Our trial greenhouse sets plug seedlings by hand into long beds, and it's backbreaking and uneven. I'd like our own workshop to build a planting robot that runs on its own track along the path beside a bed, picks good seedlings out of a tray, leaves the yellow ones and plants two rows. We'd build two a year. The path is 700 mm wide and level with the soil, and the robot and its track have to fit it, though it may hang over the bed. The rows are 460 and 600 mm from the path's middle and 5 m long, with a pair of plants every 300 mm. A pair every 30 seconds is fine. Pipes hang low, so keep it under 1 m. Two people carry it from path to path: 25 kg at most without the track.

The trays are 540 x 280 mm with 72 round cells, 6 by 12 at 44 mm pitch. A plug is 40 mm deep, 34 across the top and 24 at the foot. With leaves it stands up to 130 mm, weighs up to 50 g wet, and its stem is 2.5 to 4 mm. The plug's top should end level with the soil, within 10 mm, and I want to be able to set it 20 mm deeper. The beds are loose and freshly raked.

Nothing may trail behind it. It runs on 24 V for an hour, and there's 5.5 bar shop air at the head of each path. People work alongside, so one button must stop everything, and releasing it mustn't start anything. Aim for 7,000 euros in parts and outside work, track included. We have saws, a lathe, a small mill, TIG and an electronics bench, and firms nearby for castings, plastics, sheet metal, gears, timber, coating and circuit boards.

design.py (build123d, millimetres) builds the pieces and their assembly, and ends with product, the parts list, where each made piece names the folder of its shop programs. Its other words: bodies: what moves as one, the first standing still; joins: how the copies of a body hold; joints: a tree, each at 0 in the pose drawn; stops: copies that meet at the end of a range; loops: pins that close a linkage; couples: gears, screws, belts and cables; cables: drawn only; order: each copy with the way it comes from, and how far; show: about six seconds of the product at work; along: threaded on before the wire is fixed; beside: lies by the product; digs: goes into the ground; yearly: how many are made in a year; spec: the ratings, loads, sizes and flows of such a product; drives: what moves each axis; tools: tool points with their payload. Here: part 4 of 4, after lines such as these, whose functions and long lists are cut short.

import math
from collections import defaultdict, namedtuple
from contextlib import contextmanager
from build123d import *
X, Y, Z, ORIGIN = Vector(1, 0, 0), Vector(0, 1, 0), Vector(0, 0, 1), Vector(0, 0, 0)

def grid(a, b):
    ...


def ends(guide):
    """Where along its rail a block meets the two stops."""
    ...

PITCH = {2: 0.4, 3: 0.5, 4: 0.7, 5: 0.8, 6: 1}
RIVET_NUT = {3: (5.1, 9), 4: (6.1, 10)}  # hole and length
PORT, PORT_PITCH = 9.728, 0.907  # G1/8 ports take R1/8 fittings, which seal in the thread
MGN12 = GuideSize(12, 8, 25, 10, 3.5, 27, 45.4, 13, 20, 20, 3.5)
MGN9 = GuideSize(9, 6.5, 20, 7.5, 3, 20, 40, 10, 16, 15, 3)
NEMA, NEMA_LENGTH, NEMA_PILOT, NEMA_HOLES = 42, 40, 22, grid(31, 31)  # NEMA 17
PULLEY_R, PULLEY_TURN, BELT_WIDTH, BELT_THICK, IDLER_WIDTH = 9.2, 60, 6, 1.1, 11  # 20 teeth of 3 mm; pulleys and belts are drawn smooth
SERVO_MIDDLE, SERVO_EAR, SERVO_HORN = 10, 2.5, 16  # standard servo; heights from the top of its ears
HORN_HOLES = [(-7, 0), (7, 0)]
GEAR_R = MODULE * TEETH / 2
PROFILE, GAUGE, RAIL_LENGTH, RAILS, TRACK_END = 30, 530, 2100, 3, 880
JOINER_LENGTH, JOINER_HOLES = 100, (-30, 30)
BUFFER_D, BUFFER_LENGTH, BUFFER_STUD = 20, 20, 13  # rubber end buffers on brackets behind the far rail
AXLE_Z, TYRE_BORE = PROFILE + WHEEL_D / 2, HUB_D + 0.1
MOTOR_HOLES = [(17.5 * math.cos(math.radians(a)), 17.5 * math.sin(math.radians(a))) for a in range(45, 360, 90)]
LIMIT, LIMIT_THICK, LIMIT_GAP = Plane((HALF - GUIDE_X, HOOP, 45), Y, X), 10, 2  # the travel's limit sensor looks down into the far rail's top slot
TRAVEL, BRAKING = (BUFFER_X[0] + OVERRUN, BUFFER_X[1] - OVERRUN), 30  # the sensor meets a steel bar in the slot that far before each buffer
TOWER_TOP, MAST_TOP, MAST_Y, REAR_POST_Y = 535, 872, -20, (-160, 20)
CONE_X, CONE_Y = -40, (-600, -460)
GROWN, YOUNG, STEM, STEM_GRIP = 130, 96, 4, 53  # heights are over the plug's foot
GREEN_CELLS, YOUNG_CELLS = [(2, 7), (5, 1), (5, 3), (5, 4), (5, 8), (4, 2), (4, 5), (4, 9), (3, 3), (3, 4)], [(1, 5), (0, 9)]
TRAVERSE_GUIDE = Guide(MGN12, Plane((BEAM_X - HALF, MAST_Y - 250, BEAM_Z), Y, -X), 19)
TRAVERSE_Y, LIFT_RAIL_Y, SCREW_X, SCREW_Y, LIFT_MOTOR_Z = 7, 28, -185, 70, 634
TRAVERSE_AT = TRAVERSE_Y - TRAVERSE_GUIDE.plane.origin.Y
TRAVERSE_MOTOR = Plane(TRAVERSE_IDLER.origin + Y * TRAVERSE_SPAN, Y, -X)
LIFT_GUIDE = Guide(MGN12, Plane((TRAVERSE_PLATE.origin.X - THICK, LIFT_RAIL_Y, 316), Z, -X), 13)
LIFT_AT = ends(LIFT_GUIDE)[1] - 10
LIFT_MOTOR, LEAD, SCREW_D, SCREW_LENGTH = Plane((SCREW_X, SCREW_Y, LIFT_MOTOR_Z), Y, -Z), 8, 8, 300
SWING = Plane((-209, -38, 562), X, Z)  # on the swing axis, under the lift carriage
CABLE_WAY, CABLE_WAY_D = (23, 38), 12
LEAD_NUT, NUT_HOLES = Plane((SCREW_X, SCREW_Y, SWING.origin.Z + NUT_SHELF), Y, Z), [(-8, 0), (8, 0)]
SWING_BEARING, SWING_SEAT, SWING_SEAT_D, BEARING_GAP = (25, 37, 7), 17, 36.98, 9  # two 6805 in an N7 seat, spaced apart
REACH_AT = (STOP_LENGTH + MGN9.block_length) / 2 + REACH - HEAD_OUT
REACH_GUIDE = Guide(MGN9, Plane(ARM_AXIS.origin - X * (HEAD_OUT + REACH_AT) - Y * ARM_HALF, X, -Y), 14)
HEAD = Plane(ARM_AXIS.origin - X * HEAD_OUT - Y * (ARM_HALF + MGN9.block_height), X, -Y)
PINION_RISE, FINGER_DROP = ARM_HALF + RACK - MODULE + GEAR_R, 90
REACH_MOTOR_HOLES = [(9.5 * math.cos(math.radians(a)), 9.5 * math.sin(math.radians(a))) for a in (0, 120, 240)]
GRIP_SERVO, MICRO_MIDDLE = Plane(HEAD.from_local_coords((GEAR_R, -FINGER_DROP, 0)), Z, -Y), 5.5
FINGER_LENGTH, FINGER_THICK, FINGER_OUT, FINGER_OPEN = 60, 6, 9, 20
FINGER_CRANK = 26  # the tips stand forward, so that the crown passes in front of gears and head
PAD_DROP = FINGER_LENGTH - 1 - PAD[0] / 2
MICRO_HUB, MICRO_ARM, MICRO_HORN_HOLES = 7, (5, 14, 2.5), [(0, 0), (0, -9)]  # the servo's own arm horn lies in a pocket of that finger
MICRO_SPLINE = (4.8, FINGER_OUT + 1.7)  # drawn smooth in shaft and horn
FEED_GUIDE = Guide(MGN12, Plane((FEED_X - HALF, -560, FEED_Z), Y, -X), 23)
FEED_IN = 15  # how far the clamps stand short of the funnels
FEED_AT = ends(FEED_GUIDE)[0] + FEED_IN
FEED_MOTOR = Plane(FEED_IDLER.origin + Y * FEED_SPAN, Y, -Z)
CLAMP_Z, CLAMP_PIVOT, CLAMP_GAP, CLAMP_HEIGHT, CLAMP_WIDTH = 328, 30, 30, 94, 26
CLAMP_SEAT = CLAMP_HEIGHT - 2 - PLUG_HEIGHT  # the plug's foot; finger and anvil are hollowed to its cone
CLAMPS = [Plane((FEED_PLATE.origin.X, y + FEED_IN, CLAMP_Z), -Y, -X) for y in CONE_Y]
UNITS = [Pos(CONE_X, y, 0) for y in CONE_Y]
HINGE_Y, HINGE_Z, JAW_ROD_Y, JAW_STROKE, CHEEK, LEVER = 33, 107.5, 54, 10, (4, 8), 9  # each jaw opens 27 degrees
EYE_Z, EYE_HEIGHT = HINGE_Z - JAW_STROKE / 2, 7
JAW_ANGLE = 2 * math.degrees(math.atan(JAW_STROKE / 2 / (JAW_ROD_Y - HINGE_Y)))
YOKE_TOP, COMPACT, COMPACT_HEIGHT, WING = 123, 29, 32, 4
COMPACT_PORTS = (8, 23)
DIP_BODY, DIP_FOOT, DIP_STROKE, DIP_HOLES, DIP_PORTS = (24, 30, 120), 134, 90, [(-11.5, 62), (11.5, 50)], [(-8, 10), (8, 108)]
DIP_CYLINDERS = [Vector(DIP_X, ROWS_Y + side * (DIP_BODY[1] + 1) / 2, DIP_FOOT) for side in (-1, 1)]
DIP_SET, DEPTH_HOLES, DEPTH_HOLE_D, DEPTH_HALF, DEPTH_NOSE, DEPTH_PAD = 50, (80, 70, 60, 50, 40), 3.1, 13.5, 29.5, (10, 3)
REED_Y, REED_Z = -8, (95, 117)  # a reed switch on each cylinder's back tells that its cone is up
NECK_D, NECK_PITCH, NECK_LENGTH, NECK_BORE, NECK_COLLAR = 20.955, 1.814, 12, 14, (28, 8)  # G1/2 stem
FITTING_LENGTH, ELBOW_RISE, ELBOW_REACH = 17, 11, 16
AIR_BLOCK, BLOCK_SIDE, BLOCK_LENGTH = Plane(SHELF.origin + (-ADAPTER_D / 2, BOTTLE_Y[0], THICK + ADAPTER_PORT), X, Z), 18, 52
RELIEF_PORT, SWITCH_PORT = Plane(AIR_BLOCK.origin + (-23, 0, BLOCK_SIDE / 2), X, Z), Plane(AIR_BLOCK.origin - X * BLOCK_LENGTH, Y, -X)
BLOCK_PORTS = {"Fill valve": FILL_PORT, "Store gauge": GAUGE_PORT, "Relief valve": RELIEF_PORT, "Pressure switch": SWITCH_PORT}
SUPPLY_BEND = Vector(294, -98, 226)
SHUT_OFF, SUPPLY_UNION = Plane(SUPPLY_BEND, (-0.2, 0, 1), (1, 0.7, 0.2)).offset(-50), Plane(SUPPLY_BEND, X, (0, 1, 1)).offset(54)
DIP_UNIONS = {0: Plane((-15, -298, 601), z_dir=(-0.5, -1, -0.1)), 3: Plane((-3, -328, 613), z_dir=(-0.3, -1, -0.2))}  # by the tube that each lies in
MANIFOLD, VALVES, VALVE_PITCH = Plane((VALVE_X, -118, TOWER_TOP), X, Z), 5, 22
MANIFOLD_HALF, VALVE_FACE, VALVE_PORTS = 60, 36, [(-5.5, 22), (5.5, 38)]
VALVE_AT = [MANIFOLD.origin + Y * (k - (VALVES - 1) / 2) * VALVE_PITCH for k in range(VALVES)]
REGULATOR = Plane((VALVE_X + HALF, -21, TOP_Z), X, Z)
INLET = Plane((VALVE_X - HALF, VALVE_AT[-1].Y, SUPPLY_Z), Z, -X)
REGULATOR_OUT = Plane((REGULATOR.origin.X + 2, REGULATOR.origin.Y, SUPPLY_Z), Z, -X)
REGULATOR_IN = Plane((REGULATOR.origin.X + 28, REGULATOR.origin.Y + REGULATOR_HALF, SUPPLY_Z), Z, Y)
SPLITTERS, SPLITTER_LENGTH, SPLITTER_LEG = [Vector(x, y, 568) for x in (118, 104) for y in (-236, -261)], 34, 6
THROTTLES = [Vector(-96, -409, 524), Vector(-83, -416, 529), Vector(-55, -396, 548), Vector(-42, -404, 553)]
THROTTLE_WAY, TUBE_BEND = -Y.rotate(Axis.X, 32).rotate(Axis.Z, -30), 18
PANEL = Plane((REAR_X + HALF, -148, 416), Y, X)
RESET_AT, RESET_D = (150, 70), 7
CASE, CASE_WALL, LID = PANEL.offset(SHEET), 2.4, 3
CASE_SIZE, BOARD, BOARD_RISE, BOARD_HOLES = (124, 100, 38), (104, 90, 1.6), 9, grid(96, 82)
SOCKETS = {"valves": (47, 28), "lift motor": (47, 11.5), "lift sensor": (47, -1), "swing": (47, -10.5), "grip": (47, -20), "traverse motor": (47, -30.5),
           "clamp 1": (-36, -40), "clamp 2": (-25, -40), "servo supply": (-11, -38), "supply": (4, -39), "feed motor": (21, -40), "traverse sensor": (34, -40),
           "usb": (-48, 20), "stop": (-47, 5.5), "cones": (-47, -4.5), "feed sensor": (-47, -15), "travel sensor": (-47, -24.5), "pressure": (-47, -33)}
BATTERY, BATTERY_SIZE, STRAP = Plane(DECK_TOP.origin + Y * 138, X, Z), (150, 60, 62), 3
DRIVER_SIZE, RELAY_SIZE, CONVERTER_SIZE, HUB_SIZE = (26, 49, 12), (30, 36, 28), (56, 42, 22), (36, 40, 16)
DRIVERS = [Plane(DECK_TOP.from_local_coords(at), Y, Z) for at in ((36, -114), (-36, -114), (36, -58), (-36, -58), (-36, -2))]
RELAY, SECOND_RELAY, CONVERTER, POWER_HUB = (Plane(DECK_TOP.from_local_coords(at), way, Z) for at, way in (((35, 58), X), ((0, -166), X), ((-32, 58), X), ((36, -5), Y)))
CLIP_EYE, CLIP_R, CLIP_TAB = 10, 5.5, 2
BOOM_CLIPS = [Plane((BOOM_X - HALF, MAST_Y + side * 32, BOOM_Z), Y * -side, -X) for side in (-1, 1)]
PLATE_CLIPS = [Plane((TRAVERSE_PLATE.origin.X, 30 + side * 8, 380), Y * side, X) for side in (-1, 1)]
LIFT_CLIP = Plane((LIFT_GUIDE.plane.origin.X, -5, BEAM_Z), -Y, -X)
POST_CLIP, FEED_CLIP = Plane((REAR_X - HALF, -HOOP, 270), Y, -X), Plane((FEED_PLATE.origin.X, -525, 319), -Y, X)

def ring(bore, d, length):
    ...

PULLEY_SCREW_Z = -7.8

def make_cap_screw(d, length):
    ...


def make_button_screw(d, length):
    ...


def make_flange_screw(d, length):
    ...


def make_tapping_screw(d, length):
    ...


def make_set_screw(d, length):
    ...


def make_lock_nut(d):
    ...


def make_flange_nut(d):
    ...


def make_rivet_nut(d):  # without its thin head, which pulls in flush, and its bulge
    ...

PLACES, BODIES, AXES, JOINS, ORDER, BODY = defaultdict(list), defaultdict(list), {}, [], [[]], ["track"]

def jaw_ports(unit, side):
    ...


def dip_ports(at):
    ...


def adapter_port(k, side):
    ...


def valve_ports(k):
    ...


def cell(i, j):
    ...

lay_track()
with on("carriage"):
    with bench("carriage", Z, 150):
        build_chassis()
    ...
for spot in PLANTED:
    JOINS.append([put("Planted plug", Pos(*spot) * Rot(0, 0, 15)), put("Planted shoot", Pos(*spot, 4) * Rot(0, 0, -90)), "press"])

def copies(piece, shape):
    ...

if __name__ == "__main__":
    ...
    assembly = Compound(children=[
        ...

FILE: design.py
        *copies("Button screw M4x12", make_button_screw(4, 12)),  # Button screw M4x12
        *copies("Button screw M4x16", make_button_screw(4, 16)),  # Button screw M4x16
        *copies("Button screw M4x25", make_button_screw(4, 25)),  # Button screw M4x25
        *copies("Button screw M4x30", make_button_screw(4, 30)),  # Button screw M4x30
        *copies("Button screw M4x35", make_button_screw(4, 35)),  # Button screw M4x35
        *copies("Button screw M4x40", make_button_screw(4, 40)),  # Button screw M4x40
        *copies("Button screw M5x12", make_button_screw(5, 12)),  # Button screw M5x12
        *copies("Button screw M6x12", make_button_screw(6, 12)),  # Button screw M6x12
        *copies("Cap screw M2x5", make_cap_screw(2, 5)),  # Cap screw M2x5
        *copies("Cap screw M2x8", make_cap_screw(2, 8)),  # Cap screw M2x8
        *copies("Cap screw M3x8", make_cap_screw(3, 8)),  # Cap screw M3x8
        *copies("Cap screw M3x12", make_cap_screw(3, 12)),  # Cap screw M3x12
        *copies("Cap screw M3x20", make_cap_screw(3, 20)),  # Cap screw M3x20
        *copies("Cap screw M3x25", make_cap_screw(3, 25)),  # Cap screw M3x25
        *copies("Cap screw M3x30", make_cap_screw(3, 30)),  # Cap screw M3x30
        *copies("Cap screw M3x40", make_cap_screw(3, 40)),  # Cap screw M3x40
        *copies("Cap screw M3x50", make_cap_screw(3, 50)),  # Cap screw M3x50
        *copies("Cap screw M4x30", make_cap_screw(4, 30)),  # Cap screw M4x30
        *copies("Cap screw M5x20", make_cap_screw(5, 20)),  # Cap screw M5x20
        *copies("Cap screw M5x50", make_cap_screw(5, 50)),  # Cap screw M5x50
        *copies("Cap screw M5x55", make_cap_screw(5, 55)),  # Cap screw M5x55
        *copies("Flange screw M4x30", make_flange_screw(4, 30)),  # Flange screw M4x30
        *copies("Flange screw M4x45", make_flange_screw(4, 45)),  # Flange screw M4x45
        *copies("Flange nut M3", make_flange_nut(3)),  # Flange nut M3
        *copies("Flange nut M4", make_flange_nut(4)),  # Flange nut M4
        *copies("Flange nut M5", make_flange_nut(5)),  # Flange nut M5
        *copies("Lock nut M3", make_lock_nut(3)),  # Lock nut M3
        *copies("Lock nut M4", make_lock_nut(4)),  # Lock nut M4
        *copies("Lock nut M5", make_lock_nut(5)),  # Lock nut M5
        *copies("Lock nut M6", make_lock_nut(6)),  # Lock nut M6
        *copies("Rivet nut M3", make_rivet_nut(3)),  # Rivet nut M3
        *copies("Rivet nut M4", make_rivet_nut(4)),  # Rivet nut M4
        *copies("Set screw M3x5", make_set_screw(3, 5)),  # Set screw M3x5

        *copies("Set screw M4x6", make_set_screw(4, 6)),  # Set screw M4x6
        *copies("Set screw M6x8", make_set_screw(6, 8)),  # Set screw M6x8
        *copies("Tapping screw 2.9x6.5", make_tapping_screw(2.9, 6.5)),  # Tapping screw 2.9x6.5
        *copies("Tapping screw 2.9x9.5", make_tapping_screw(2.9, 9.5)),  # Tapping screw 2.9x9.5
        *copies("Tapping screw 2.9x13", make_tapping_screw(2.9, 13)),  # Tapping screw 2.9x13
        *copies("Washer M3", ring(3.2, 7, 0.5)),  # Washer M3
    ])


# ======== Pieces: material and finish, or what is bought
BLACK, CLEAR_ANODISED, STEEL = "#1e2122 paint", "anodised aluminium", "stainless steel"
BLACK_PLASTIC, BLUE_PLASTIC = "#1c1e1f plastic", "#1f55d0 plastic"


def made(material, finish, *names, **more):
    return {name: {"folder": name.lower().replace(" ", "_"), "material": material, "finish": finish, **more} for name in names}


def bought(name, material, finish, grams, *threads, **more):
    return {"bought": name, "material": material, "finish": finish, "grams": grams, **({"threads": list(threads)} if threads else {}), **more}


def thread(d, start, end, male=False, pitch=None):
    return {"male": male, "d": d, "pitch": pitch or PITCH.get(d, PORT_PITCH), "from": start, "to": end}


def tapped(d, points, top, depth):
    return [thread(d, (u, v, top), (u, v, top - depth)) for u, v in points]


def port_thread(port, frame):
    return thread(PORT, port.origin - frame.origin, port.offset(-10).origin - frame.origin)


def unit(name, **parts):
    """The parts of one bought unit."""
    return {piece.replace("_", " "): bought(name, *rest) for piece, rest in parts.items()}


ALUMINIUM, HARD_STEEL = "aluminium 6061-T6", "stainless steel 420"
STANDARDS = {"Cap screw": "ISO4762", "Button screw": "ISO7380", "Tapping screw": "TAPPING", "Set screw": "ISO4026", "Lock nut": "ISO10511", "Washer": "ISO7089"}
PIECES = {
    **made("aluminium 6063-T6", CLEAR_ANODISED, "Rail", "Rung"),
    **made("aluminium 6063-T6", BLACK, "Front hoop", "Rear hoop", "Near bearer", "Far bearer", "Front tie", "Middle tie", "Rear tie", "Outrigger", "Bearer stub"),
    **made("aluminium 6063-T6", BLACK, "Near post", "Far post", "Corner post", "Middle post", "Rear post", "Side bar", "Valve bar", "Gantry beam", "Upper boom",
           "Feed boom", "Upright", "Mast", "Camera bar", "Near rack arm", "Far rack arm", "Rack tie", "Rack leg", "Tray rest", "Picker arm"),
    **made("aluminium 5052-H32", BLACK, "Gusset", "Motor bracket", "Deck", "Bottle shelf", "Rest foot", "Tray pan", "Tray gate", "Cross plate", "Yoke", "Idler cheek",
           "Feed motor plate", "Traverse motor plate", "Traverse plate", "Lift bracket", "Head plate", "Panel"),
    **made("aluminium 5052-H32", CLEAR_ANODISED, "Rest strip", "Feed plate"),
    **made(ALUMINIUM, BLACK, "Guide post", "Dip slider", "Swing housing"),
    **made(ALUMINIUM, "aluminium", "Wheel hub", "Swing spindle", "Short spacer", "Long spacer", "Cheek spacer", "Inner spacer", "Outer spacer"),
    **made(ALUMINIUM, "aluminium", "Crush tube M3", "Crush tube M4", "Crush tube M5", "Short crush tube M3", "Short crush tube M4"),
    **{f"{colour} neck adapter": {"folder": "neck_adapter", "material": ALUMINIUM, "finish": finish} for colour, finish in
       (("Yellow", "#d8c21a paint"), ("Clear", "#dfe3dc paint"), ("Green", "#1c8a4c paint"), ("Blue", "#1a48b8 paint"))},
    **made("acetal (POM)", BLACK_PLASTIC, "Guide roller"),
    **made("TPU", "#d9951c plastic", "Tyre"),
    **made("brass C360", "brass", "Finger bush"),
    **made("rubber NR", "black rubber", "Finger pad"),
    **made("PA12", BLACK_PLASTIC, "Funnel", "Jaw", "Lift carriage", "Driven finger", "Idle finger", "Camera mount", "Guide stop", "Reach stop", "Traverse grab",
           "Feed grab", "Controller case", "Controller lid", "Stop box", "Stop lid", "Battery strap", "Pinion guard", "Depth stop"),
    **made("PA12", "white plastic", "Column", "Clamp finger", "Clamp anvil"),
    **made("PA12", "#9a9d9c plastic", "Boom sleeve"),
    **made("FR4", "green plastic", "Controller board"),
    **{name: {"bought": name.replace(kind, standard), "finish": STEEL} for name in PLACES for kind, standard in STANDARDS.items() if name.startswith(kind)},
    **{f"Heavy washer M{d}": bought(f"washer DIN 7349 M{d}", "stainless steel 304", STEEL, grams) for d, grams in ((3, 0.4), (4, 1.2))},
    **{f"Flange screw M4x{length}": bought(f"flanged button screw M4 x {length}", "stainless steel 304", STEEL, grams, thread(4, ORIGIN, Z * -length, True))
       for length, grams in ((30, 3.2), (45, 4.4))},
    **{f"Flange nut M{d}": bought(f"flanged nylon-insert lock nut M{d}", "stainless steel 304", STEEL, grams, thread(d, ORIGIN, Z * high))
       for d, high, grams in ((3, 4, 0.7), (4, 5, 1.3), (5, 6.2, 2.2))},
    **{f"Rivet nut M{d}": bought(f"knurled thin-head rivet nut M{d}", "mild steel S235", "zinc steel", grams, thread(d, ORIGIN, Z * RIVET_NUT[d][1])) for d, grams in ((3, 0.8), (4, 1.2))},
    "Spring pin": bought("slotted spring pin ISO 8752 3.5 x 40", "stainless spring steel 301", STEEL, 2),
    "Cable clip": bought("nylon P-clip 9 mm", "PA6", BLACK_PLASTIC, 0.6),
    "Jaw pin": bought("grooved clevis pin 3 x 19", "stainless steel 303", STEEL, 1.3),
    "Depth pin": bought("grooved clevis pin 3 x 30", "stainless steel 303", STEEL, 1.9),
    "Depth pad": {"bought": "FOOT 10x3"},
    "E clip": {"bought": "DIN6799 2.3"},
    **{f"{use} {side} ring": {"bought": f"BEARING {size}"} for use, size in (("Roller", 625), ("Swing", 6805)) for side in ("inner", "outer")},
    "Corner bracket": bought("corner bracket for 30 x 30 profile", "aluminium A380", "aluminium", 18),
    "Hammer nut": bought("hammer nut M6, slot 8", "mild steel S235", "zinc steel", 4, *tapped(6, [(0, 0)], 14.4, 6.8)),
    "Rail joiner": bought("straight connector 100, slot 8", "mild steel S235", "zinc steel", 60, *tapped(6, [(x, 0) for x in JOINER_HOLES], 14.4, 6.8)),
    "End buffer": bought("rubber buffer 20 x 20 with steel M6 stud", "rubber NR", "black rubber", 14, thread(6, ORIGIN, Z * -BUFFER_STUD, True)),
    "Tube insert": bought("ribbed threaded insert M5 for 3/4 inch square tube", "PA6", BLACK_PLASTIC, 7, *tapped(5, [(0, 0)], 0, 20)),
    "Thumb screw": bought("knurled thumb screw DIN 464 M5 x 14", "stainless steel 303", STEEL, 20, thread(5, ORIGIN, Z * -14, True)),
    **unit("brushless gear motor M3508, 24 V 10 A, 19:1, 3 N m, with encoder",
           Wheel_motor=(ALUMINIUM, "#5c5f62 paint", 335, *tapped(4, MOTOR_HOLES, 0, 9)), Wheel_shaft=(HARD_STEEL, STEEL, 30)),
    **unit("brushless gear motor M2006, 24 V 3 A, 36:1, 1 N m, with encoder",
           Reach_motor=(ALUMINIUM, BLACK, 82, *tapped(3, REACH_MOTOR_HOLES, 0, 6)), Reach_shaft=(HARD_STEEL, STEEL, 8)),
    **unit("stepper motor NEMA 17, 1.2 A, 0.4 N m", Stepper=("mild steel S235", "black paint", 250, *tapped(3, NEMA_HOLES, 0, 6)), Stepper_shaft=(HARD_STEEL, STEEL, 18)),
    **unit("stepper motor NEMA 17, 1.2 A, 0.28 N m, with power-off brake 24 V 3.5 W, 0.25 N m, lead screw Tr8x8 and nut",
           Lift_stepper=("mild steel S235", "aluminium", 360, *tapped(3, NEMA_HOLES, 0, 6)),
           Lead_screw=("stainless steel 303", STEEL, 120), Lead_nut=("brass C360", "brass", 13, *tapped(3, NUT_HOLES, 0, 4))),
    **unit("digital servo 6 V 2 A, 2.5 N m, 270 degrees, with disc horn and grommets", Servo=("PA6-GF30", BLACK_PLASTIC, 60), Servo_grommet=("rubber NBR", "black rubber", 0.2),
           Servo_horn=(ALUMINIUM, "aluminium", 5, *tapped(3, HORN_HOLES, SERVO_HORN, 4))),
    **unit("micro servo MG92B, 6 V 1.2 A, 0.35 N m, with metal arm horn", Grip_servo=("PA6-GF30", BLACK_PLASTIC, 13),
           Grip_shaft=(ALUMINIUM, "aluminium", 1, *tapped(2, [(0, 0)], MICRO_SPLINE[1], 5)),
           Grip_horn=(ALUMINIUM, "aluminium", 0.6, *tapped(2, MICRO_HORN_HOLES[1:], FINGER_OUT + MICRO_ARM[2], MICRO_ARM[2]))),
    **unit("miniature ball guide MGN12H", Feed_rail=(HARD_STEEL, STEEL, 370), Traverse_rail=(HARD_STEEL, STEEL, 305), Lift_rail=(HARD_STEEL, STEEL, 208),
           Dip_rail=(HARD_STEEL, STEEL, 94), Guide_block=(HARD_STEEL, STEEL, 54, *tapped(3, grid(MGN12.hole_x, MGN12.hole_y), MGN12.block_height, MGN12.hole_depth))),
    **unit("miniature ball guide MGN9H", Reach_rail=(HARD_STEEL, STEEL, 105), Reach_block=(HARD_STEEL, STEEL, 26, *tapped(3, grid(MGN9.hole_x, MGN9.hole_y), MGN9.block_height, MGN9.hole_depth))),
    "Pulley": bought("timing pulley 3M, 20 teeth, bore 5", ALUMINIUM, "aluminium", 10, thread(3, (7, 0, PULLEY_SCREW_Z), (2.5, 0, PULLEY_SCREW_Z))),
    **unit("idler pulley 3M, 20 teeth, with ball bearing", Idler=(ALUMINIUM, "aluminium", 7), Idler_race=(HARD_STEEL, STEEL, 3)),
    "Feed belt": bought("timing belt 1569-3M-6", "rubber CR", "black rubber", 22),
    "Traverse belt": bought("timing belt 1176-3M-6", "rubber CR", "black rubber", 16),
    "Toothed rack": bought("gear rack module 1, 10 x 10", "acetal (POM)", BLACK_PLASTIC, 35),
    "Pinion": bought("spur gear module 1, 18 teeth, bore 6", "steel C45", "blackened steel", 21, thread(3, (7, 0, -8), (3, 0, -8))),
    **unit("double-acting air cylinder, bore 16, stroke 90, with reed switch", Cone_switch=("PBT-GF30", BLACK_PLASTIC, 2),
           Dip_cylinder=(ALUMINIUM, CLEAR_ANODISED, 175, *[thread(5, (-DIP_BODY[0] / 2, y, z), (5 - DIP_BODY[0] / 2, y, z)) for y, z in DIP_PORTS]),
           Dip_rod=("stainless steel 303", STEEL, 60, thread(6, Z * (YOKE_TOP - DIP_FOOT), Z * (YOKE_TOP - DIP_FOOT - 14), True))),
    **unit("double-acting compact air cylinder, bore 16, stroke 10",
           Jaw_cylinder=(ALUMINIUM, CLEAR_ANODISED, 58, *[thread(5, (COMPACT / 2, 0, z), (COMPACT / 2 - 5, 0, z)) for z in COMPACT_PORTS]),
           Jaw_rod=("stainless steel 303", STEEL, 12, *tapped(3, [(0, 0)], EYE_Z + EYE_HEIGHT - YOKE_TOP, -8))),
    "Rod eye": bought("rod end eye M3, bore 3", "stainless steel 303", STEEL, 4, thread(3, Z * EYE_HEIGHT, Z * (EYE_HEIGHT + 6), True)),
    "Bottle": bought("aluminium air reservoir 2 L, 1 MPa, on a G1/2 stem with collar", ALUMINIUM, BLACK, 600, thread(NECK_D, ORIGIN, Z * -NECK_LENGTH, True, NECK_PITCH)),
    "Neck seal": bought("flat seal 27 x 21 x 2", "rubber NBR", "black rubber", 1),
    "Fitting M5": bought("push-in fitting M5, 6 mm tube", "PBT-GF30", BLUE_PLASTIC, 4, thread(5, ORIGIN, Z * -4, True)),
    "Fitting G8": bought("push-in fitting R1/8 with thread sealant, 6 mm tube", "PBT-GF30", BLUE_PLASTIC, 7, thread(PORT, ORIGIN, Z * -7, True)),
    "Elbow": bought("push-in swivel elbow M5, 6 mm tube", "PBT-GF30", BLUE_PLASTIC, 6, thread(5, ORIGIN, Z * -4, True)),
    "Splitter": bought("push-in Y piece, 6 mm tube", "PBT-GF30", BLUE_PLASTIC, 6),
    "Throttle": bought("inline flow control, 6 mm tube", "PBT-GF30", "#33425e plastic", 9),
    "Fill valve": bought("tank fill valve R1/8 with thread sealant and cap", "brass C360", "brass", 14, thread(PORT, ORIGIN, Z * -7, True)),
    "Air block": bought("distributor block with R1/8 stem and four G1/8 ports, with thread sealant", ALUMINIUM, BLACK, 36, thread(PORT, ORIGIN, X * 7, True),
                        *[port_thread(port, AIR_BLOCK) for port in BLOCK_PORTS.values()]),
    "Store gauge": bought("pressure gauge 27 mm, 1 MPa, R1/8 with thread sealant", "brass C360", BLACK, 22, thread(PORT, ORIGIN, Z * -7, True)),
    "Relief valve": bought("safety valve 0.6 MPa, 900 L/min, with lifting knob, R1/8 with thread sealant", "brass C360", "brass", 22, thread(PORT, ORIGIN, Z * -7, True)),
    "Pressure switch": bought("pressure switch 24 V 0.5 A, opens under 0.36 MPa, R1/8 with thread sealant", "brass C360", BLACK_PLASTIC, 28, thread(PORT, ORIGIN, Z * -7, True)),
    "Shut-off valve": bought("push-in 3/2 hand valve, vents its outlet, 6 mm tube", "PBT-GF30", "#33425e plastic", 20),
    "Union": bought("push-in straight union, 6 mm tube", "PBT-GF30", BLUE_PLASTIC, 4),
    **unit("valve island 24 V 2 W on one plug: four spring-return 5/2 valves, two with inlet check valves, and a soft-start dump valve",
           Manifold=(ALUMINIUM, BLACK, 290, port_thread(INLET, MANIFOLD)),
           Valve=(ALUMINIUM, "#303336 paint", 95, *[thread(5, (VALVE_FACE, y, z), (VALVE_FACE - 5, y, z)) for y, z in VALVE_PORTS])),
    "Regulator": bought("filter regulator G1/8 with gauge", "aluminium A380", "#b9bfbd paint", 210,
                        port_thread(REGULATOR_IN, REGULATOR), port_thread(REGULATOR_OUT, REGULATOR)),
    **unit("latching emergency stop button 22 mm, two break contacts, 24 V 3 A", Stop_button=("PC", "#d8303c plastic", 25, thread(22, ORIGIN, Z * (-LID - 6), True, 1)),
           Stop_contacts=("PA6", BLACK_PLASTIC, 35, thread(22, Z * -LID, Z * (-LID - 7), pitch=1))),
    "Reset button": bought("momentary push button 7 mm, 24 V 1 A", "PC", "#d8303c plastic", 3, thread(RESET_D, ORIGIN, Z * -16, True, 0.75)),
    "Reset nut": bought("panel nut M7 x 0.75", "brass C360", "zinc steel", 1, thread(RESET_D, ORIGIN, Z * 2.5, pitch=0.75)),
    "Camera": bought("USB depth camera 90 x 25 x 25, 5 V 0.7 A", ALUMINIUM, "#2a2d2e paint", 72, *tapped(3, [(0, -22.5), (0, 22.5)], 0, 4)),
    "Computer": bought("fanless vision computer 12 V 15 W with CAN", ALUMINIUM, "#2e3233 paint", 300),
    "Battery": bought("lithium battery 24 V 6 Ah, 6S, with protection, thermistor, switch, 40 A fuse and a second output with 5 A fuse", "ABS", BLACK_PLASTIC, 1050),
    "Motor driver": bought("brushless motor driver 24 V 20 A, CAN", ALUMINIUM, BLACK, 35),
    "Power relay": bought("power relay 24 V 60 A with guided holding and break contacts, coil diode and 1 A coil fuse", "PA6", "#e2ac1c plastic", 60),
    "Converter": bought("twin DC converter 24 V to 12 V 3 A and 6 V 8 A", ALUMINIUM, "aluminium", 110),
    "Power hub": bought("fused power and CAN distribution hub 24 V 40 A", "ABS", "#a8262a plastic", 45),
    "Home sensor": bought("flat proximity sensor 24 V, NPN", "PBT-GF30", BLACK_PLASTIC, 6),
    "Limit sensor": bought("block proximity sensor for steel only, 24 V, NPN, 5 mm", "PBT-GF30", BLACK_PLASTIC, 15),
    "Plug tray": bought("plug tray 540 x 280, 72 round cells", "PS", "#3a3f42 plastic", 160, prop=True),
    "Green seedling": bought("plug seedling", "PP", "#6fb52c plastic", 24, prop=True),
    "Young seedling": bought("young plug seedling", "PP", "#6fb52c plastic", 24, prop=True),
    "Yellow seedling": bought("wilted plug seedling", "PP", "#d9cc22 plastic", 24, prop=True),
    "Planted plug": bought("dummy seedling's block", "PP", "#5d504b plastic", 9, prop=True),
    "Planted shoot": bought("dummy seedling's shoot", "PP", "#3f9a2a plastic", 1, prop=True),
}


# ======== Joints and drives
def hinge(name, base, body, at, axis, *limits):
    return {"name": name, "type": "hinge", "on": base, "moves": body, "at": at, "axis": axis, **({"range": limits} if limits else {})}


def slide(name, base, body, at, axis, *limits):
    return {**hinge(name, base, body, at, axis, *limits), "type": "slide"}


def guided(name, base, body, guide, at):
    return slide(name, base, body, guide.plane.from_local_coords((at, 0, guide.size.height)), guide.plane.x_dir, *[round(end - at, 2) for end in ends(guide)])


def place(piece, k):
    return PLACES[piece][k - 1].position


def drive(joint, fixed, moving, rated, peak, speed):
    return {"joint": joint, "by": [fixed, moving], "rated": rated, "peak": peak, "speed": speed}


FOUR, TWO = (1, 2, 3, 4), (1, 2)
JOINTS = [
    slide("travel", "track", "carriage", Z * PROFILE, X, *TRAVEL),
    *[hinge(f"wheel {k}", "carriage", f"wheel {k}", place("Wheel shaft", k), Y) for k in FOUR],
    *[hinge(f"roller {k}", "carriage", f"roller {k}", place("Roller inner ring", k), Z) for k in FOUR],
    guided("traverse", "carriage", "traverse", TRAVERSE_GUIDE, TRAVERSE_AT),
    hinge("traverse pulley", "carriage", "traverse pulley", place("Pulley", 2), X),
    hinge("traverse idler", "carriage", "traverse idler", place("Idler", 2), X),
    guided("lift", "traverse", "lift", LIFT_GUIDE, LIFT_AT),
    hinge("lead screw", "traverse", "lead screw", LIFT_MOTOR.origin, Z),
    hinge("swing", "lift", "arm", SWING.offset(SWING_SEAT).origin, Z, -100, 124),
    guided("reach", "arm", "head", REACH_GUIDE, REACH_AT),
    hinge("pinion", "head", "pinion", place("Pinion", 1), Y),
    hinge("grip", "head", "driven finger", place("Driven finger", 1), Y, 0, FINGER_OPEN),
    hinge("idle finger", "head", "idle finger", place("Idle finger", 1), Y),
    guided("feed", "carriage", "feed", FEED_GUIDE, FEED_AT),
    hinge("feed pulley", "carriage", "feed pulley", place("Pulley", 1), -Z),
    hinge("feed idler", "carriage", "feed idler", place("Idler", 1), -Z),
    *[hinge(f"clamp {k}", "feed", f"clamp {k}", place("Servo horn", k), X, -5, 15) for k in TWO],
    *[slide(f"dip {k}", "carriage", f"cone {k}", place("Dip slider", k), -Z, 0, DIP_SET) for k in TWO],
    *[slide(f"jaw rod {k}", f"cone {(k + 1) // 2}", f"jaw rod {k}", place("Jaw rod", k), Z, 0, JAW_STROKE) for k in FOUR],
    *[hinge(f"jaw {k}", f"cone {(k + 1) // 2}", f"jaw {k}", place("Jaw pin", 2 * k - 1) - X * CHEEK[1], X * (-1) ** k) for k in FOUR],
]
RANGES = {joint["name"]: joint.get("range") for joint in JOINTS}
STOPS = [
    *[("travel", end, f"Guide roller-{3 + (1 - end)}", f"End buffer-{end + 1}") for end in (0, 1)],
    *[(name, end, f"Guide block-{k}", f"Guide stop-{first + end}") for name, k, first in (("feed", 1, 1), ("traverse", 2, 3), ("lift", 5, 5)) for end in (0, 1)],
    *[("reach", end, "Reach block-1", f"Reach stop-{end + 1}") for end in (0, 1)],
    *[(f"dip {k}", 0, f"Dip rod-{k}", f"Dip cylinder-{k}") for k in TWO],
    *[(f"dip {k}", 1, f"Yoke-{k}", f"Depth pad-{k}") for k in TWO],
    *[(f"jaw rod {k}", end, f"Jaw rod-{k}", f"Jaw cylinder-{k}") for k in FOUR for end in (0, 1)],
]
COUPLES = [
    *[{"follows": f"wheel {k}", "drive": "travel", "between": [f"Tyre-{k}", f"Rail-{RAILS * ((k + 1) // 2)}"], "friction": True} for k in FOUR],
    *[{"follows": f"{name} pulley", "drive": name, "ratio": 360 / PULLEY_TURN, "between": [f"Pulley-{k}", f"{name.title()} grab-1"], "belt": f"{name.title()} belt-1"}
      for k, name in enumerate(("feed", "traverse"), 1)],
    *[{"follows": f"{name} idler", "drive": f"{name} pulley", "between": [f"Idler-{k}", f"Pulley-{k}"], "belt": f"{name.title()} belt-1"}
      for k, name in enumerate(("feed", "traverse"), 1)],
    {"follows": "lead screw", "drive": "lift", "ratio": -360 / LEAD, "between": ["Lead screw-1", "Lead nut-1"], "unit": True},
    {"follows": "pinion", "drive": "reach", "ratio": math.degrees(1 / GEAR_R), "between": ["Pinion-1", "Toothed rack-1"]},
    {"follows": "idle finger", "drive": "grip", "ratio": -1, "between": ["Idle finger-1", "Driven finger-1"]},
]
DRIVES = [  # cylinders at 0.35 MPa: rated pulling, peak pushing
    drive("travel", "Wheel motor-1", "Wheel shaft-1", 86, 130, 200),  # all four motors together, to what the tyres grip; one is named
    drive("traverse", "Stepper-2", "Stepper shaft-2", 24, 35, 300),
    {**drive("lift", "Lift stepper-1", "Lead screw-1", 40, 90, 150), "brake": True},
    drive("swing", "Servo-3", "Servo horn-3", 2, 2.5, 170),
    drive("reach", "Reach motor-1", "Reach shaft-1", 40, 100, 200),
    drive("grip", "Grip servo-1", "Grip shaft-1", 0.26, 0.35, 300),
    drive("feed", "Stepper-1", "Stepper shaft-1", 24, 35, 300),
    *[drive(f"clamp {k}", f"Servo-{k}", f"Servo horn-{k}", 2, 2.5, 170) for k in TWO],
    *[drive(f"dip {k}", f"Dip cylinder-{k}", f"Dip rod-{k}", 50, 70, 300) for k in TWO],
    *[drive(f"jaw rod {k}", f"Jaw cylinder-{k}", f"Jaw rod-{k}", 55, 70, 50) for k in FOUR],
]

# ======== The cycle: pick a seedling by its stem, set its plug in the first clamp, feed it out, drop it and plant it
# The tray is emptied from its far side, so that the head comes down over empty cells
TOOL = HEAD.from_local_coords((0, -FINGER_DROP - PAD_DROP, FINGER_OUT + FINGER_CRANK))
PICK, HAND_OVER, GRIPPED = cell(*GREEN_CELLS[0]), 30, FINGER_OPEN - 1.7  # the traverse at the hand-over; the fingers on a stem
OUT = TOOL - SWING.origin
BEARING = math.acos((CONE_X - SWING.origin.X) / math.hypot(OUT.X, OUT.Y))
HAND_SWING = 180 - math.degrees(BEARING + math.atan(OUT.Y / OUT.X))
HAND_FEED = SWING.origin.Y + HAND_OVER - math.hypot(OUT.X, OUT.Y) * math.sin(BEARING) - CLAMPS[0].origin.Y  # the plug comes down into the anvil's hollow
HAND_LIFT = CLAMP_Z + CLAMP_SEAT + STEM_GRIP - TOOL.Z


def planting(k):
    """One cone at a time, which halves the lift on the guide rollers."""
    return [{"move": {f"dip {k}": DIP_SET}, "seconds": 0.3}, {"move": {f"jaw rod {n}": JAW_STROKE for n in (2 * k - 1, 2 * k)}, "seconds": 0.3},
            {"move": {f"dip {k}": 0}, "seconds": 0.3}]


# ======== Tubes and wires
PALE, RED, DARK, ORANGE = "#d9dcde plastic", "#c8242a plastic", "black rubber", "#d9732a plastic"
RISER = (SWING.origin.X + CABLE_WAY[0], SWING.origin.Y + CABLE_WAY[1])


def cable(d, finish, *route, radius=40):
    """A run through these corners, each rounded off; a body's name holds for the corners after it."""
    body, corners = "carriage", []
    for item in route:
        if isinstance(item, str):
            body = item
        else:
            corners.append((body, Vector(item)))
    legs = [b[1] - a[1] for a, b in zip(corners, corners[1:])]
    sharp = [0, *(math.tan(math.radians(a.get_angle(b)) / 2) for a, b in zip(legs, legs[1:])), 0]
    room = [leg.length / (a + b + 1e-9) for leg, a, b in zip(legs, sharp, sharp[1:])]
    through = [[*corners[0], legs[0].normalized()]]
    for k, (body, corner) in enumerate(corners[1:-1]):
        back = sharp[k + 1] * min(radius, room[k], room[k + 1])
        for way, step in ((legs[k].normalized(), -back), (legs[k + 1].normalized(), back)):
            if min((corner + way * step - p).length for p in (through[-1][1], corners[-1][1])) > 2:
                through.append([body, corner + way * step, way])
    return {"d": d, "finish": finish, "through": [*through, [*corners[-1], legs[-1].normalized()]]}


def out_of(port, length):
    """From the bottom of a straight fitting's socket outward."""
    return [port.offset(FITTING_LENGTH - 8).origin, port.offset(FITTING_LENGTH + length).origin]


def up_from(port, z):
    """From the bottom of an elbow's socket up to that height."""
    at = port.from_local_coords((ELBOW_REACH - 8, 0, ELBOW_RISE))
    return [at, Vector(at.X, at.Y, z)]


def from_socket(name, run):
    """From a plug on the controller board, out through the case's nearest wall."""
    u, v = SOCKETS[name]
    way = -Z if v < -35 else Y * math.copysign(1, u)
    return [CASE.from_local_coords((u, v, BOARD_RISE + BOARD[2])), CASE.from_local_coords((u, v, 25)), CASE.from_local_coords((u, v, 25)) + way * run]


def terminal(plane, size, u, v, rise):
    return [plane.from_local_coords((u, v, size[2] + z)) for z in (0, rise)]


def jaw_tubes():
    for k, unit_at in enumerate(UNITS):
        for j in range(2):
            splitter, top = SPLITTERS[2 * k + j], 630 + 7 * j + 3 * k
            yield cable(6, PALE, *up_from(valve_ports(3 - k)[j], top), (splitter.X, splitter.Y, top), splitter + Z * (SPLITTER_LENGTH - 8))
            for side in (-1, 1):
                leg, port, row = splitter + Y * side * SPLITTER_LEG, jaw_ports(unit_at, side)[j], 2 * k + (side > 0)
                sag = [(leg.X + 22 - 4 * row, leg.Y - 170 + 6 * row, 112 + 18 * j - 4 * side)] if row < 3 else [(leg.X, leg.Y - 110, 140 + 10 * j)]
                yield cable(6, PALE, leg + Z * 8, leg - Z * 110, (leg.X, leg.Y + 14, 240 + 12 * j), *sag, f"cone {k + 1}", *out_of(port, 95 - 10 * row)[::-1], radius=220)


def dip_tubes():
    for n, throttle in enumerate(THROTTLES):
        k, j = divmod(n, 2)
        rise, drop = up_from(valve_ports(k)[j], 600 + 7 * n), up_from(dip_ports(DIP_CYLINDERS[k])[j], 285)
        x, y, z = 7 * k - 2, (-572, -560, -480, -440)[n], 600 + 7 * j  # close along the stop box, outside the gripper's sweep
        past = min(-188, rise[1].Y - 2 * TUBE_BEND)
        over = [(x, -300, z + 6), throttle - THROTTLE_WAY * 60]
        if n in DIP_UNIONS:
            over = [DIP_UNIONS[n].offset(-30).origin, DIP_UNIONS[n].offset(40).origin, throttle - THROTTLE_WAY * 45]
        yield cable(6, PALE, *rise, (104, past, rise[1].Z), (x + 26, past, z), (x, past, z), *over, throttle + THROTTLE_WAY * (40 + 32 * k),
                    (-72, y - 22 * k, 450), (-72, y, 370), (-72, drop[1].Y, 325), *drop[::-1], radius=50)


def eye(clip, z):
    """At that height, in line with a clip's eye."""
    at = clip.from_local_coords((CLIP_EYE, 0, CLIP_R))
    return Vector(at.X, at.Y, z)


def bundled(n, *route):
    """The same corners for lead n of up to three that are tied together."""
    shift = ((2, -2, 0), (0, 2, -2), (-2, 0, 2))[n]
    return [item if isinstance(item, str) else Vector(item) + shift for item in route]


def traverse_loop(k):
    """Over the feed's path to the boom, and from the middle of the travel in a loop that hangs free under beam and belt."""
    fixed, moving = BOOM_CLIPS[k], PLATE_CLIPS[k]
    return [(16, eye(fixed, 0).Y, 545), eye(fixed, 545), eye(fixed, 280), "traverse", eye(moving, 280), eye(moving, 405)]


def picker_wire(socket, *route):
    y = route[0].Y
    start = from_socket(socket, y - PANEL.origin.Y - SOCKETS[socket][0])
    return cable(3, DARK, *start, (route[0].X, y, start[2].Z), *route)


def up_the_plate(n):
    """Tied along the traverse plate's far edge."""
    return bundled(n, *traverse_loop(1), (-151, 62, 425), (-161, 62, 440), (-161, 62, 520), (-161, 104, 578))


def lift_loop(n):
    """On the swing's side of the lift rail, away from the screw, and up to the carriage's cable way."""
    x = eye(LIFT_CLIP, 0).X - 1.5
    return bundled(n, *traverse_loop(0), (x, 5, 418), (x, 5, 520), eye(LIFT_CLIP, 520), eye(LIFT_CLIP, 375), "lift", (*RISER, 375))


def arm_loop(n):
    y = SWING.origin.Y
    return bundled(n, (*RISER, 742), "arm", (-215, y, 742), (-255, y - 26, 730), (-295, y - 28, 632))


# Supply rails, all from the 24 V 6 Ah battery (six cells in series, 25.2 V when full) with its own protection, switch and 40 A fuse:
# - 24 V switched, 40 A: battery, two power relays in series, hub. Both coils are fed from the first relay's 1 A fuse through the stop button's two red
#   leads and then through the reset button and a guided break contact of each relay, so that a welded one blocks the reset. The two holding contacts, in
#   series, lie across these, and the coil diodes carry the relays over the change.
#   So the stop cuts every motor, valve and the lift's brake, and releasing it starts nothing.
#   The stop's second contact goes to the board, which then drops all its outputs and halts the CAN drives; after a reset the axes home again.
# - 12 V 3 A: the battery's second output with its 5 A fuse, converter, computer; the computer gives 5 V by USB to the camera and to the board's microcontroller.
# - 6 V 8 A: hub, converter, board, and from there through a 2 A fuse each to the swing, grip and two clamp servos.
# Each of the four wheel motors (limited to 4 A, where its tyre slips) and the reach motor (3 A) has a 20 A driver; one cable carries its phases and
# encoder, and one from the hub its supply and CAN. The board's three drivers, set to 1 A, run the feed, traverse and lift steppers; the brake shares the
# lift motor's cable. The board also switches the five valves, and reads three home sensors, the limit sensor, two cone switches and the pressure switch.
# The carriage drives only while both cone switches are closed, and a cone dips only while the pressure switch is. Travel finds its zero at the limit
# sensor, reach against a stop. All at once draw 24 A.
# Air: air block, four bottles in line (8 L at 0.55 MPa), shut-off valve, regulator (0.35 MPa), soft-start dump valve, four 5/2 valves. Without power the
# dip valves spring back to "up", and their check valves hold the cones there while the rest is vented. The relief valve's knob empties the store.
# Wires and tubes are tied to the frame and to the slots beside each cable way; the ties aren't drawn
CABLES = [
    *jaw_tubes(),
    *dip_tubes(),
    *[cable(6, RED, *out_of(adapter_port(k, side), 20), *out_of(adapter_port(k + 1, side), 20)[::-1], radius=19) for k, side in enumerate((1, -1, 1))],
    cable(6, PALE, *out_of(adapter_port(3, -1), 24), (171, 120, 172), (171, -134, 185), SHUT_OFF.offset(-42).origin, SHUT_OFF.offset(-10).origin, radius=22),
    cable(6, PALE, SHUT_OFF.offset(10).origin, SUPPLY_BEND, SUPPLY_UNION.offset(42).origin, (288, -35, 385), (225, 0, 465), (150, 50, 540), *out_of(REGULATOR_IN, 40)[::-1]),
    cable(6, PALE, *out_of(REGULATOR_OUT, 45), *out_of(INLET, 24)[::-1]),
    cable(7, RED, *terminal(BATTERY.offset(6), BATTERY_SIZE, 32, -10, 30), *terminal(RELAY, RELAY_SIZE, 0, 10, 70)[::-1]),
    cable(4, RED, *terminal(BATTERY.offset(6), BATTERY_SIZE, 16, -10, 22), *terminal(CONVERTER, CONVERTER_SIZE, 23, 12, 68)[::-1]),
    cable(7, RED, *terminal(RELAY, RELAY_SIZE, 0, -10, 67), *terminal(SECOND_RELAY, RELAY_SIZE, 0, -10, 67)[::-1]),
    cable(3, DARK, *terminal(RELAY, RELAY_SIZE, -10, -10, 67), *terminal(SECOND_RELAY, RELAY_SIZE, -10, -10, 67)[::-1]),
    cable(7, RED, *terminal(SECOND_RELAY, RELAY_SIZE, 0, 10, 42), *terminal(POWER_HUB, HUB_SIZE, 4, 0, 54)[::-1]),
    cable(4, ORANGE, *terminal(POWER_HUB, HUB_SIZE, 13, 14, 30), *terminal(CONVERTER, CONVERTER_SIZE, 23, -12, 24)[::-1]),
    *[cable(4, RED, *terminal(POWER_HUB, HUB_SIZE, -12, v, rise), *terminal(at, DRIVER_SIZE, 0, -8, rise + 4)[::-1])
      for at, v, rise in zip(DRIVERS, (-14, 0, -7, 7, 14), (32, 36, 18, 26, 18))],
    *[cable(5, DARK, *terminal(at, DRIVER_SIZE, 0, -math.copysign(19, x), 28), *via, (x, y, 165), (x, y, AXLE_Z + 24))
      for at, x, y, via in zip(DRIVERS, (136, -140, 136, -140), (-175, -175, 175, 175), ([], [], [(100, -40, 170)], [(-140, -30, 170)]))],
    *[cable(3, RED, (44 + k, -257, 597), (44 + k, -269 + k, 597), (90 + k, -269 + k, 597), (86 + k, -305, 560), (42 + k, -336, 510), (14 + k, -332, 470), (12 + k, -280, 436),
            (62 + k, -268, 410), (62 + k, -240, 205), (62 + k, 52 + k, 205), *terminal(RELAY, RELAY_SIZE, 10, 2 * k, 44)[::-1]) for k in (-2, 2)],
    cable(3, DARK, (44, -257, 601), (44, -264, 601), (80, -264, 601), (80, -264, 421.5), *from_socket("stop", 40)[::-1]),
    cable(3, DARK, PANEL.from_local_coords((*RESET_AT, -16)), PANEL.from_local_coords((*RESET_AT, -26)), (24, 40, 470), (40, 40, 410), (40, 40, 230),
          *terminal(RELAY, RELAY_SIZE, -10, 0, 40)[::-1]),
    *[cable(2, DARK, at + (-DIP_BODY[0] / 2 - 2, REED_Y, REED_Z[1]), (at.X - DIP_BODY[0] / 2 - 2, at.Y + REED_Y, 272 - 3 * k), (-101, -470, 272 - 3 * k), (-101, -305, 245 - 3 * k),
            (-101, -282 - 3 * k, 140), (66, -270 - 3 * k, 140), (70, -246 - 3 * k, 300), *from_socket("cones", 50 + 3 * k)[::-1]) for k, at in enumerate(DIP_CYLINDERS)],
    cable(3, DARK, SWITCH_PORT.offset(25).origin, SWITCH_PORT.offset(60).origin, (78, -222, 200), *from_socket("pressure", 27)[::-1]),
    cable(3, DARK, LIMIT.from_local_coords((-16, 5, LIMIT_THICK / 2)), LIMIT.from_local_coords((-16, 95, LIMIT_THICK / 2)), (-150, 228, 140), (72, 222, 140), (72, -232, 140),
          *from_socket("travel sensor", 37)[::-1]),
    cable(4, DARK, *from_socket("supply", 150), *terminal(POWER_HUB, HUB_SIZE, 2, -14, 70)[::-1]),
    cable(4, DARK, *from_socket("servo supply", 120), (62, -130, 200), (-20, -90, 195), *terminal(CONVERTER, CONVERTER_SIZE, -23, -12, 45)[::-1]),
    cable(3, DARK, (86, -95, 478), (86, -70, 478), (86, -70, 260), *terminal(CONVERTER, CONVERTER_SIZE, -23, 12, 90)[::-1]),
    cable(3, DARK, (86, -95, 488), (86, -58, 488), (86, -58, 235), *terminal(POWER_HUB, HUB_SIZE, 12, -14, 75)[::-1]),
    cable(3, RED, (76, -201, 488), (76, -232, 488), *from_socket("usb", 36)[::-1]),
    cable(3, DARK, (76, -95, 502), (76, -70, 502), (35, -70, 508), (5, -70, 532), (-103, MAST_Y, 532), (-103, MAST_Y, 780), (-103, -6, 810), (-112, -6, 846), (-150, -8, 846), (-190, -26, 856),
          (-310, -26, 856), (-325, -13, 796), (-350, -13, 796)),
    cable(3, DARK, *from_socket("valves", 40), (74, -61, 480), (74, -58, 545), (76, -44, 590), (64, -36, 611), (64, VALVE_AT[-1].Y + 10.5, 611)),
    cable(4, DARK, *from_socket("feed motor", 30), (70, 60, 346), (50, 162, 406), (18, 162, 406), (18, FEED_MOTOR.origin.Y + 26, 406)),
    cable(4, DARK, *from_socket("traverse motor", 150), (60, 170, 440), (-70, 200, 440), (-70, 310, 467), (-89, 310, 467), (-89, TRAVERSE_MOTOR.origin.Y + 26, 467)),
    cable(2, DARK, *from_socket("traverse sensor", 22), (70, 50, 354), (50, 50, 440), (-70, 165, 470), (-90, 165, 504.5), (-120, 165, 504.5)),
    cable(2, DARK, *from_socket("feed sensor", 140), (52, -400, 392.5), (52, -540, 392.5), (35, -540, 392.5)),
    *[cable(3, ORANGE, *from_socket(f"clamp {k + 1}", 70), *bundled(k, (60, -255, 300), eye(POST_CLIP, 300), eye(POST_CLIP, 225), "feed", eye(FEED_CLIP, 225), eye(FEED_CLIP, 347)),
            (20, y + 25 * way, CLAMP_Z + 5), (20, y, CLAMP_Z + 5), radius=18)
      for k, (y, way) in enumerate(((CLAMPS[0].origin.Y, 1), (CLAMPS[1].origin.Y - 40, -1)))],
    picker_wire("lift motor", *up_the_plate(0), (-161, 104, 630), (-161, 116, 663.5), (SCREW_X, 116, 663.5), (SCREW_X, SCREW_Y + 26, 663.5)),
    picker_wire("lift sensor", *up_the_plate(1), (-164.5, 106, 592), (-164.5, 68, 592)),
    picker_wire("swing", *lift_loop(0), *bundled(0, (*RISER, 520)), (-204, 14, 540), (-204, SWING.origin.Y + SERVO_MIDDLE + 20, 540)),
    picker_wire("grip", *lift_loop(1), *arm_loop(1), "head", (-375, -50, 625), (GRIP_SERVO.origin.X, -41, 680), (GRIP_SERVO.origin.X, -41, GRIP_SERVO.origin.Z + 17)),
    cable(3, DARK, *terminal(DRIVERS[4], DRIVER_SIZE, 0, 19, 60), (60, -4, 215), (60, -42, 330), (60, -42, 400), (14, -42, 400), *lift_loop(2), *arm_loop(2),
          "head", (-380, -68, 648), (HEAD.origin.X, -98, 690), (HEAD.origin.X, -98, 725.7)),
]

product = {
    "name": "Rail-mounted seedling planting robot",
    "yearly": 2,
    "pieces": PIECES,
    "bodies": BODIES,
    "joins": JOINS,
    "joints": JOINTS,
    "stops": [{"joint": joint, "at": RANGES[joint][end], "between": pair} for joint, end, *pair in STOPS],
    "loops": [{"between": [f"jaw {k}", f"jaw rod {k}"], "type": "slot", "at": place("Rod eye", k), "axis": X, "along": Y.rotate(Axis.X, (-1) ** (k + 1) * JAW_ANGLE / 2)} for k in FOUR],
    "couples": COUPLES,
    "drives": DRIVES,
    "tools": [{"on": "Head plate-1", "at": TOOL, "payload_kg": 0.05}],
    "cables": CABLES,
    "order": ORDER[0],
    "digs": [f"Jaw-{k}" for k in FOUR],
    "beside": [f"Planted {part}-{k}" for part in ("plug", "shoot") for k in TWO],
    "show": [
        {"move": {"traverse": PICK.Y - TOOL.Y, "reach": PICK.X - TOOL.X}, "seconds": 0.8},
        {"move": {"lift": PICK.Z + STEM_GRIP - TOOL.Z}, "seconds": 1.6},
        {"move": {"grip": GRIPPED}, "seconds": 0.3},
        {"move": {"lift": 0}, "seconds": 1.6},
        {"move": {"swing": HAND_SWING, "reach": 0, "traverse": HAND_OVER, "feed": HAND_FEED, "clamp 1": 15}, "seconds": 1.4},
        {"move": {"lift": HAND_LIFT}, "seconds": 1},
        {"move": {"clamp 1": 0}, "seconds": 0.2},
        {"move": {"grip": 0}, "seconds": 0.1},
        {"move": {"lift": 0, "clamp 1": -1}, "seconds": 1},
        {"move": {"swing": 0, "feed": -FEED_IN}, "seconds": 1.5},
        {"move": {"clamp 1": 15, "clamp 2": 15}, "seconds": 0.3},
        *planting(1),
        *planting(2),
        {"move": {"clamp 1": 0, "clamp 2": 0, "traverse": 0, "travel": -300}, "seconds": 1.5},
        {"move": {f"jaw rod {k}": 0 for k in FOUR}, "seconds": 0.2},
    ],
    "spec": {"grams": 39900, "volts": 24,
             "flows": [{"of": "air", "bar": 5.5, "in": place("Bottle", 4) + Z * 5, "out": adapter_port(3, -1).offset(FITTING_LENGTH - 3).origin, "bore": 2}]},
}
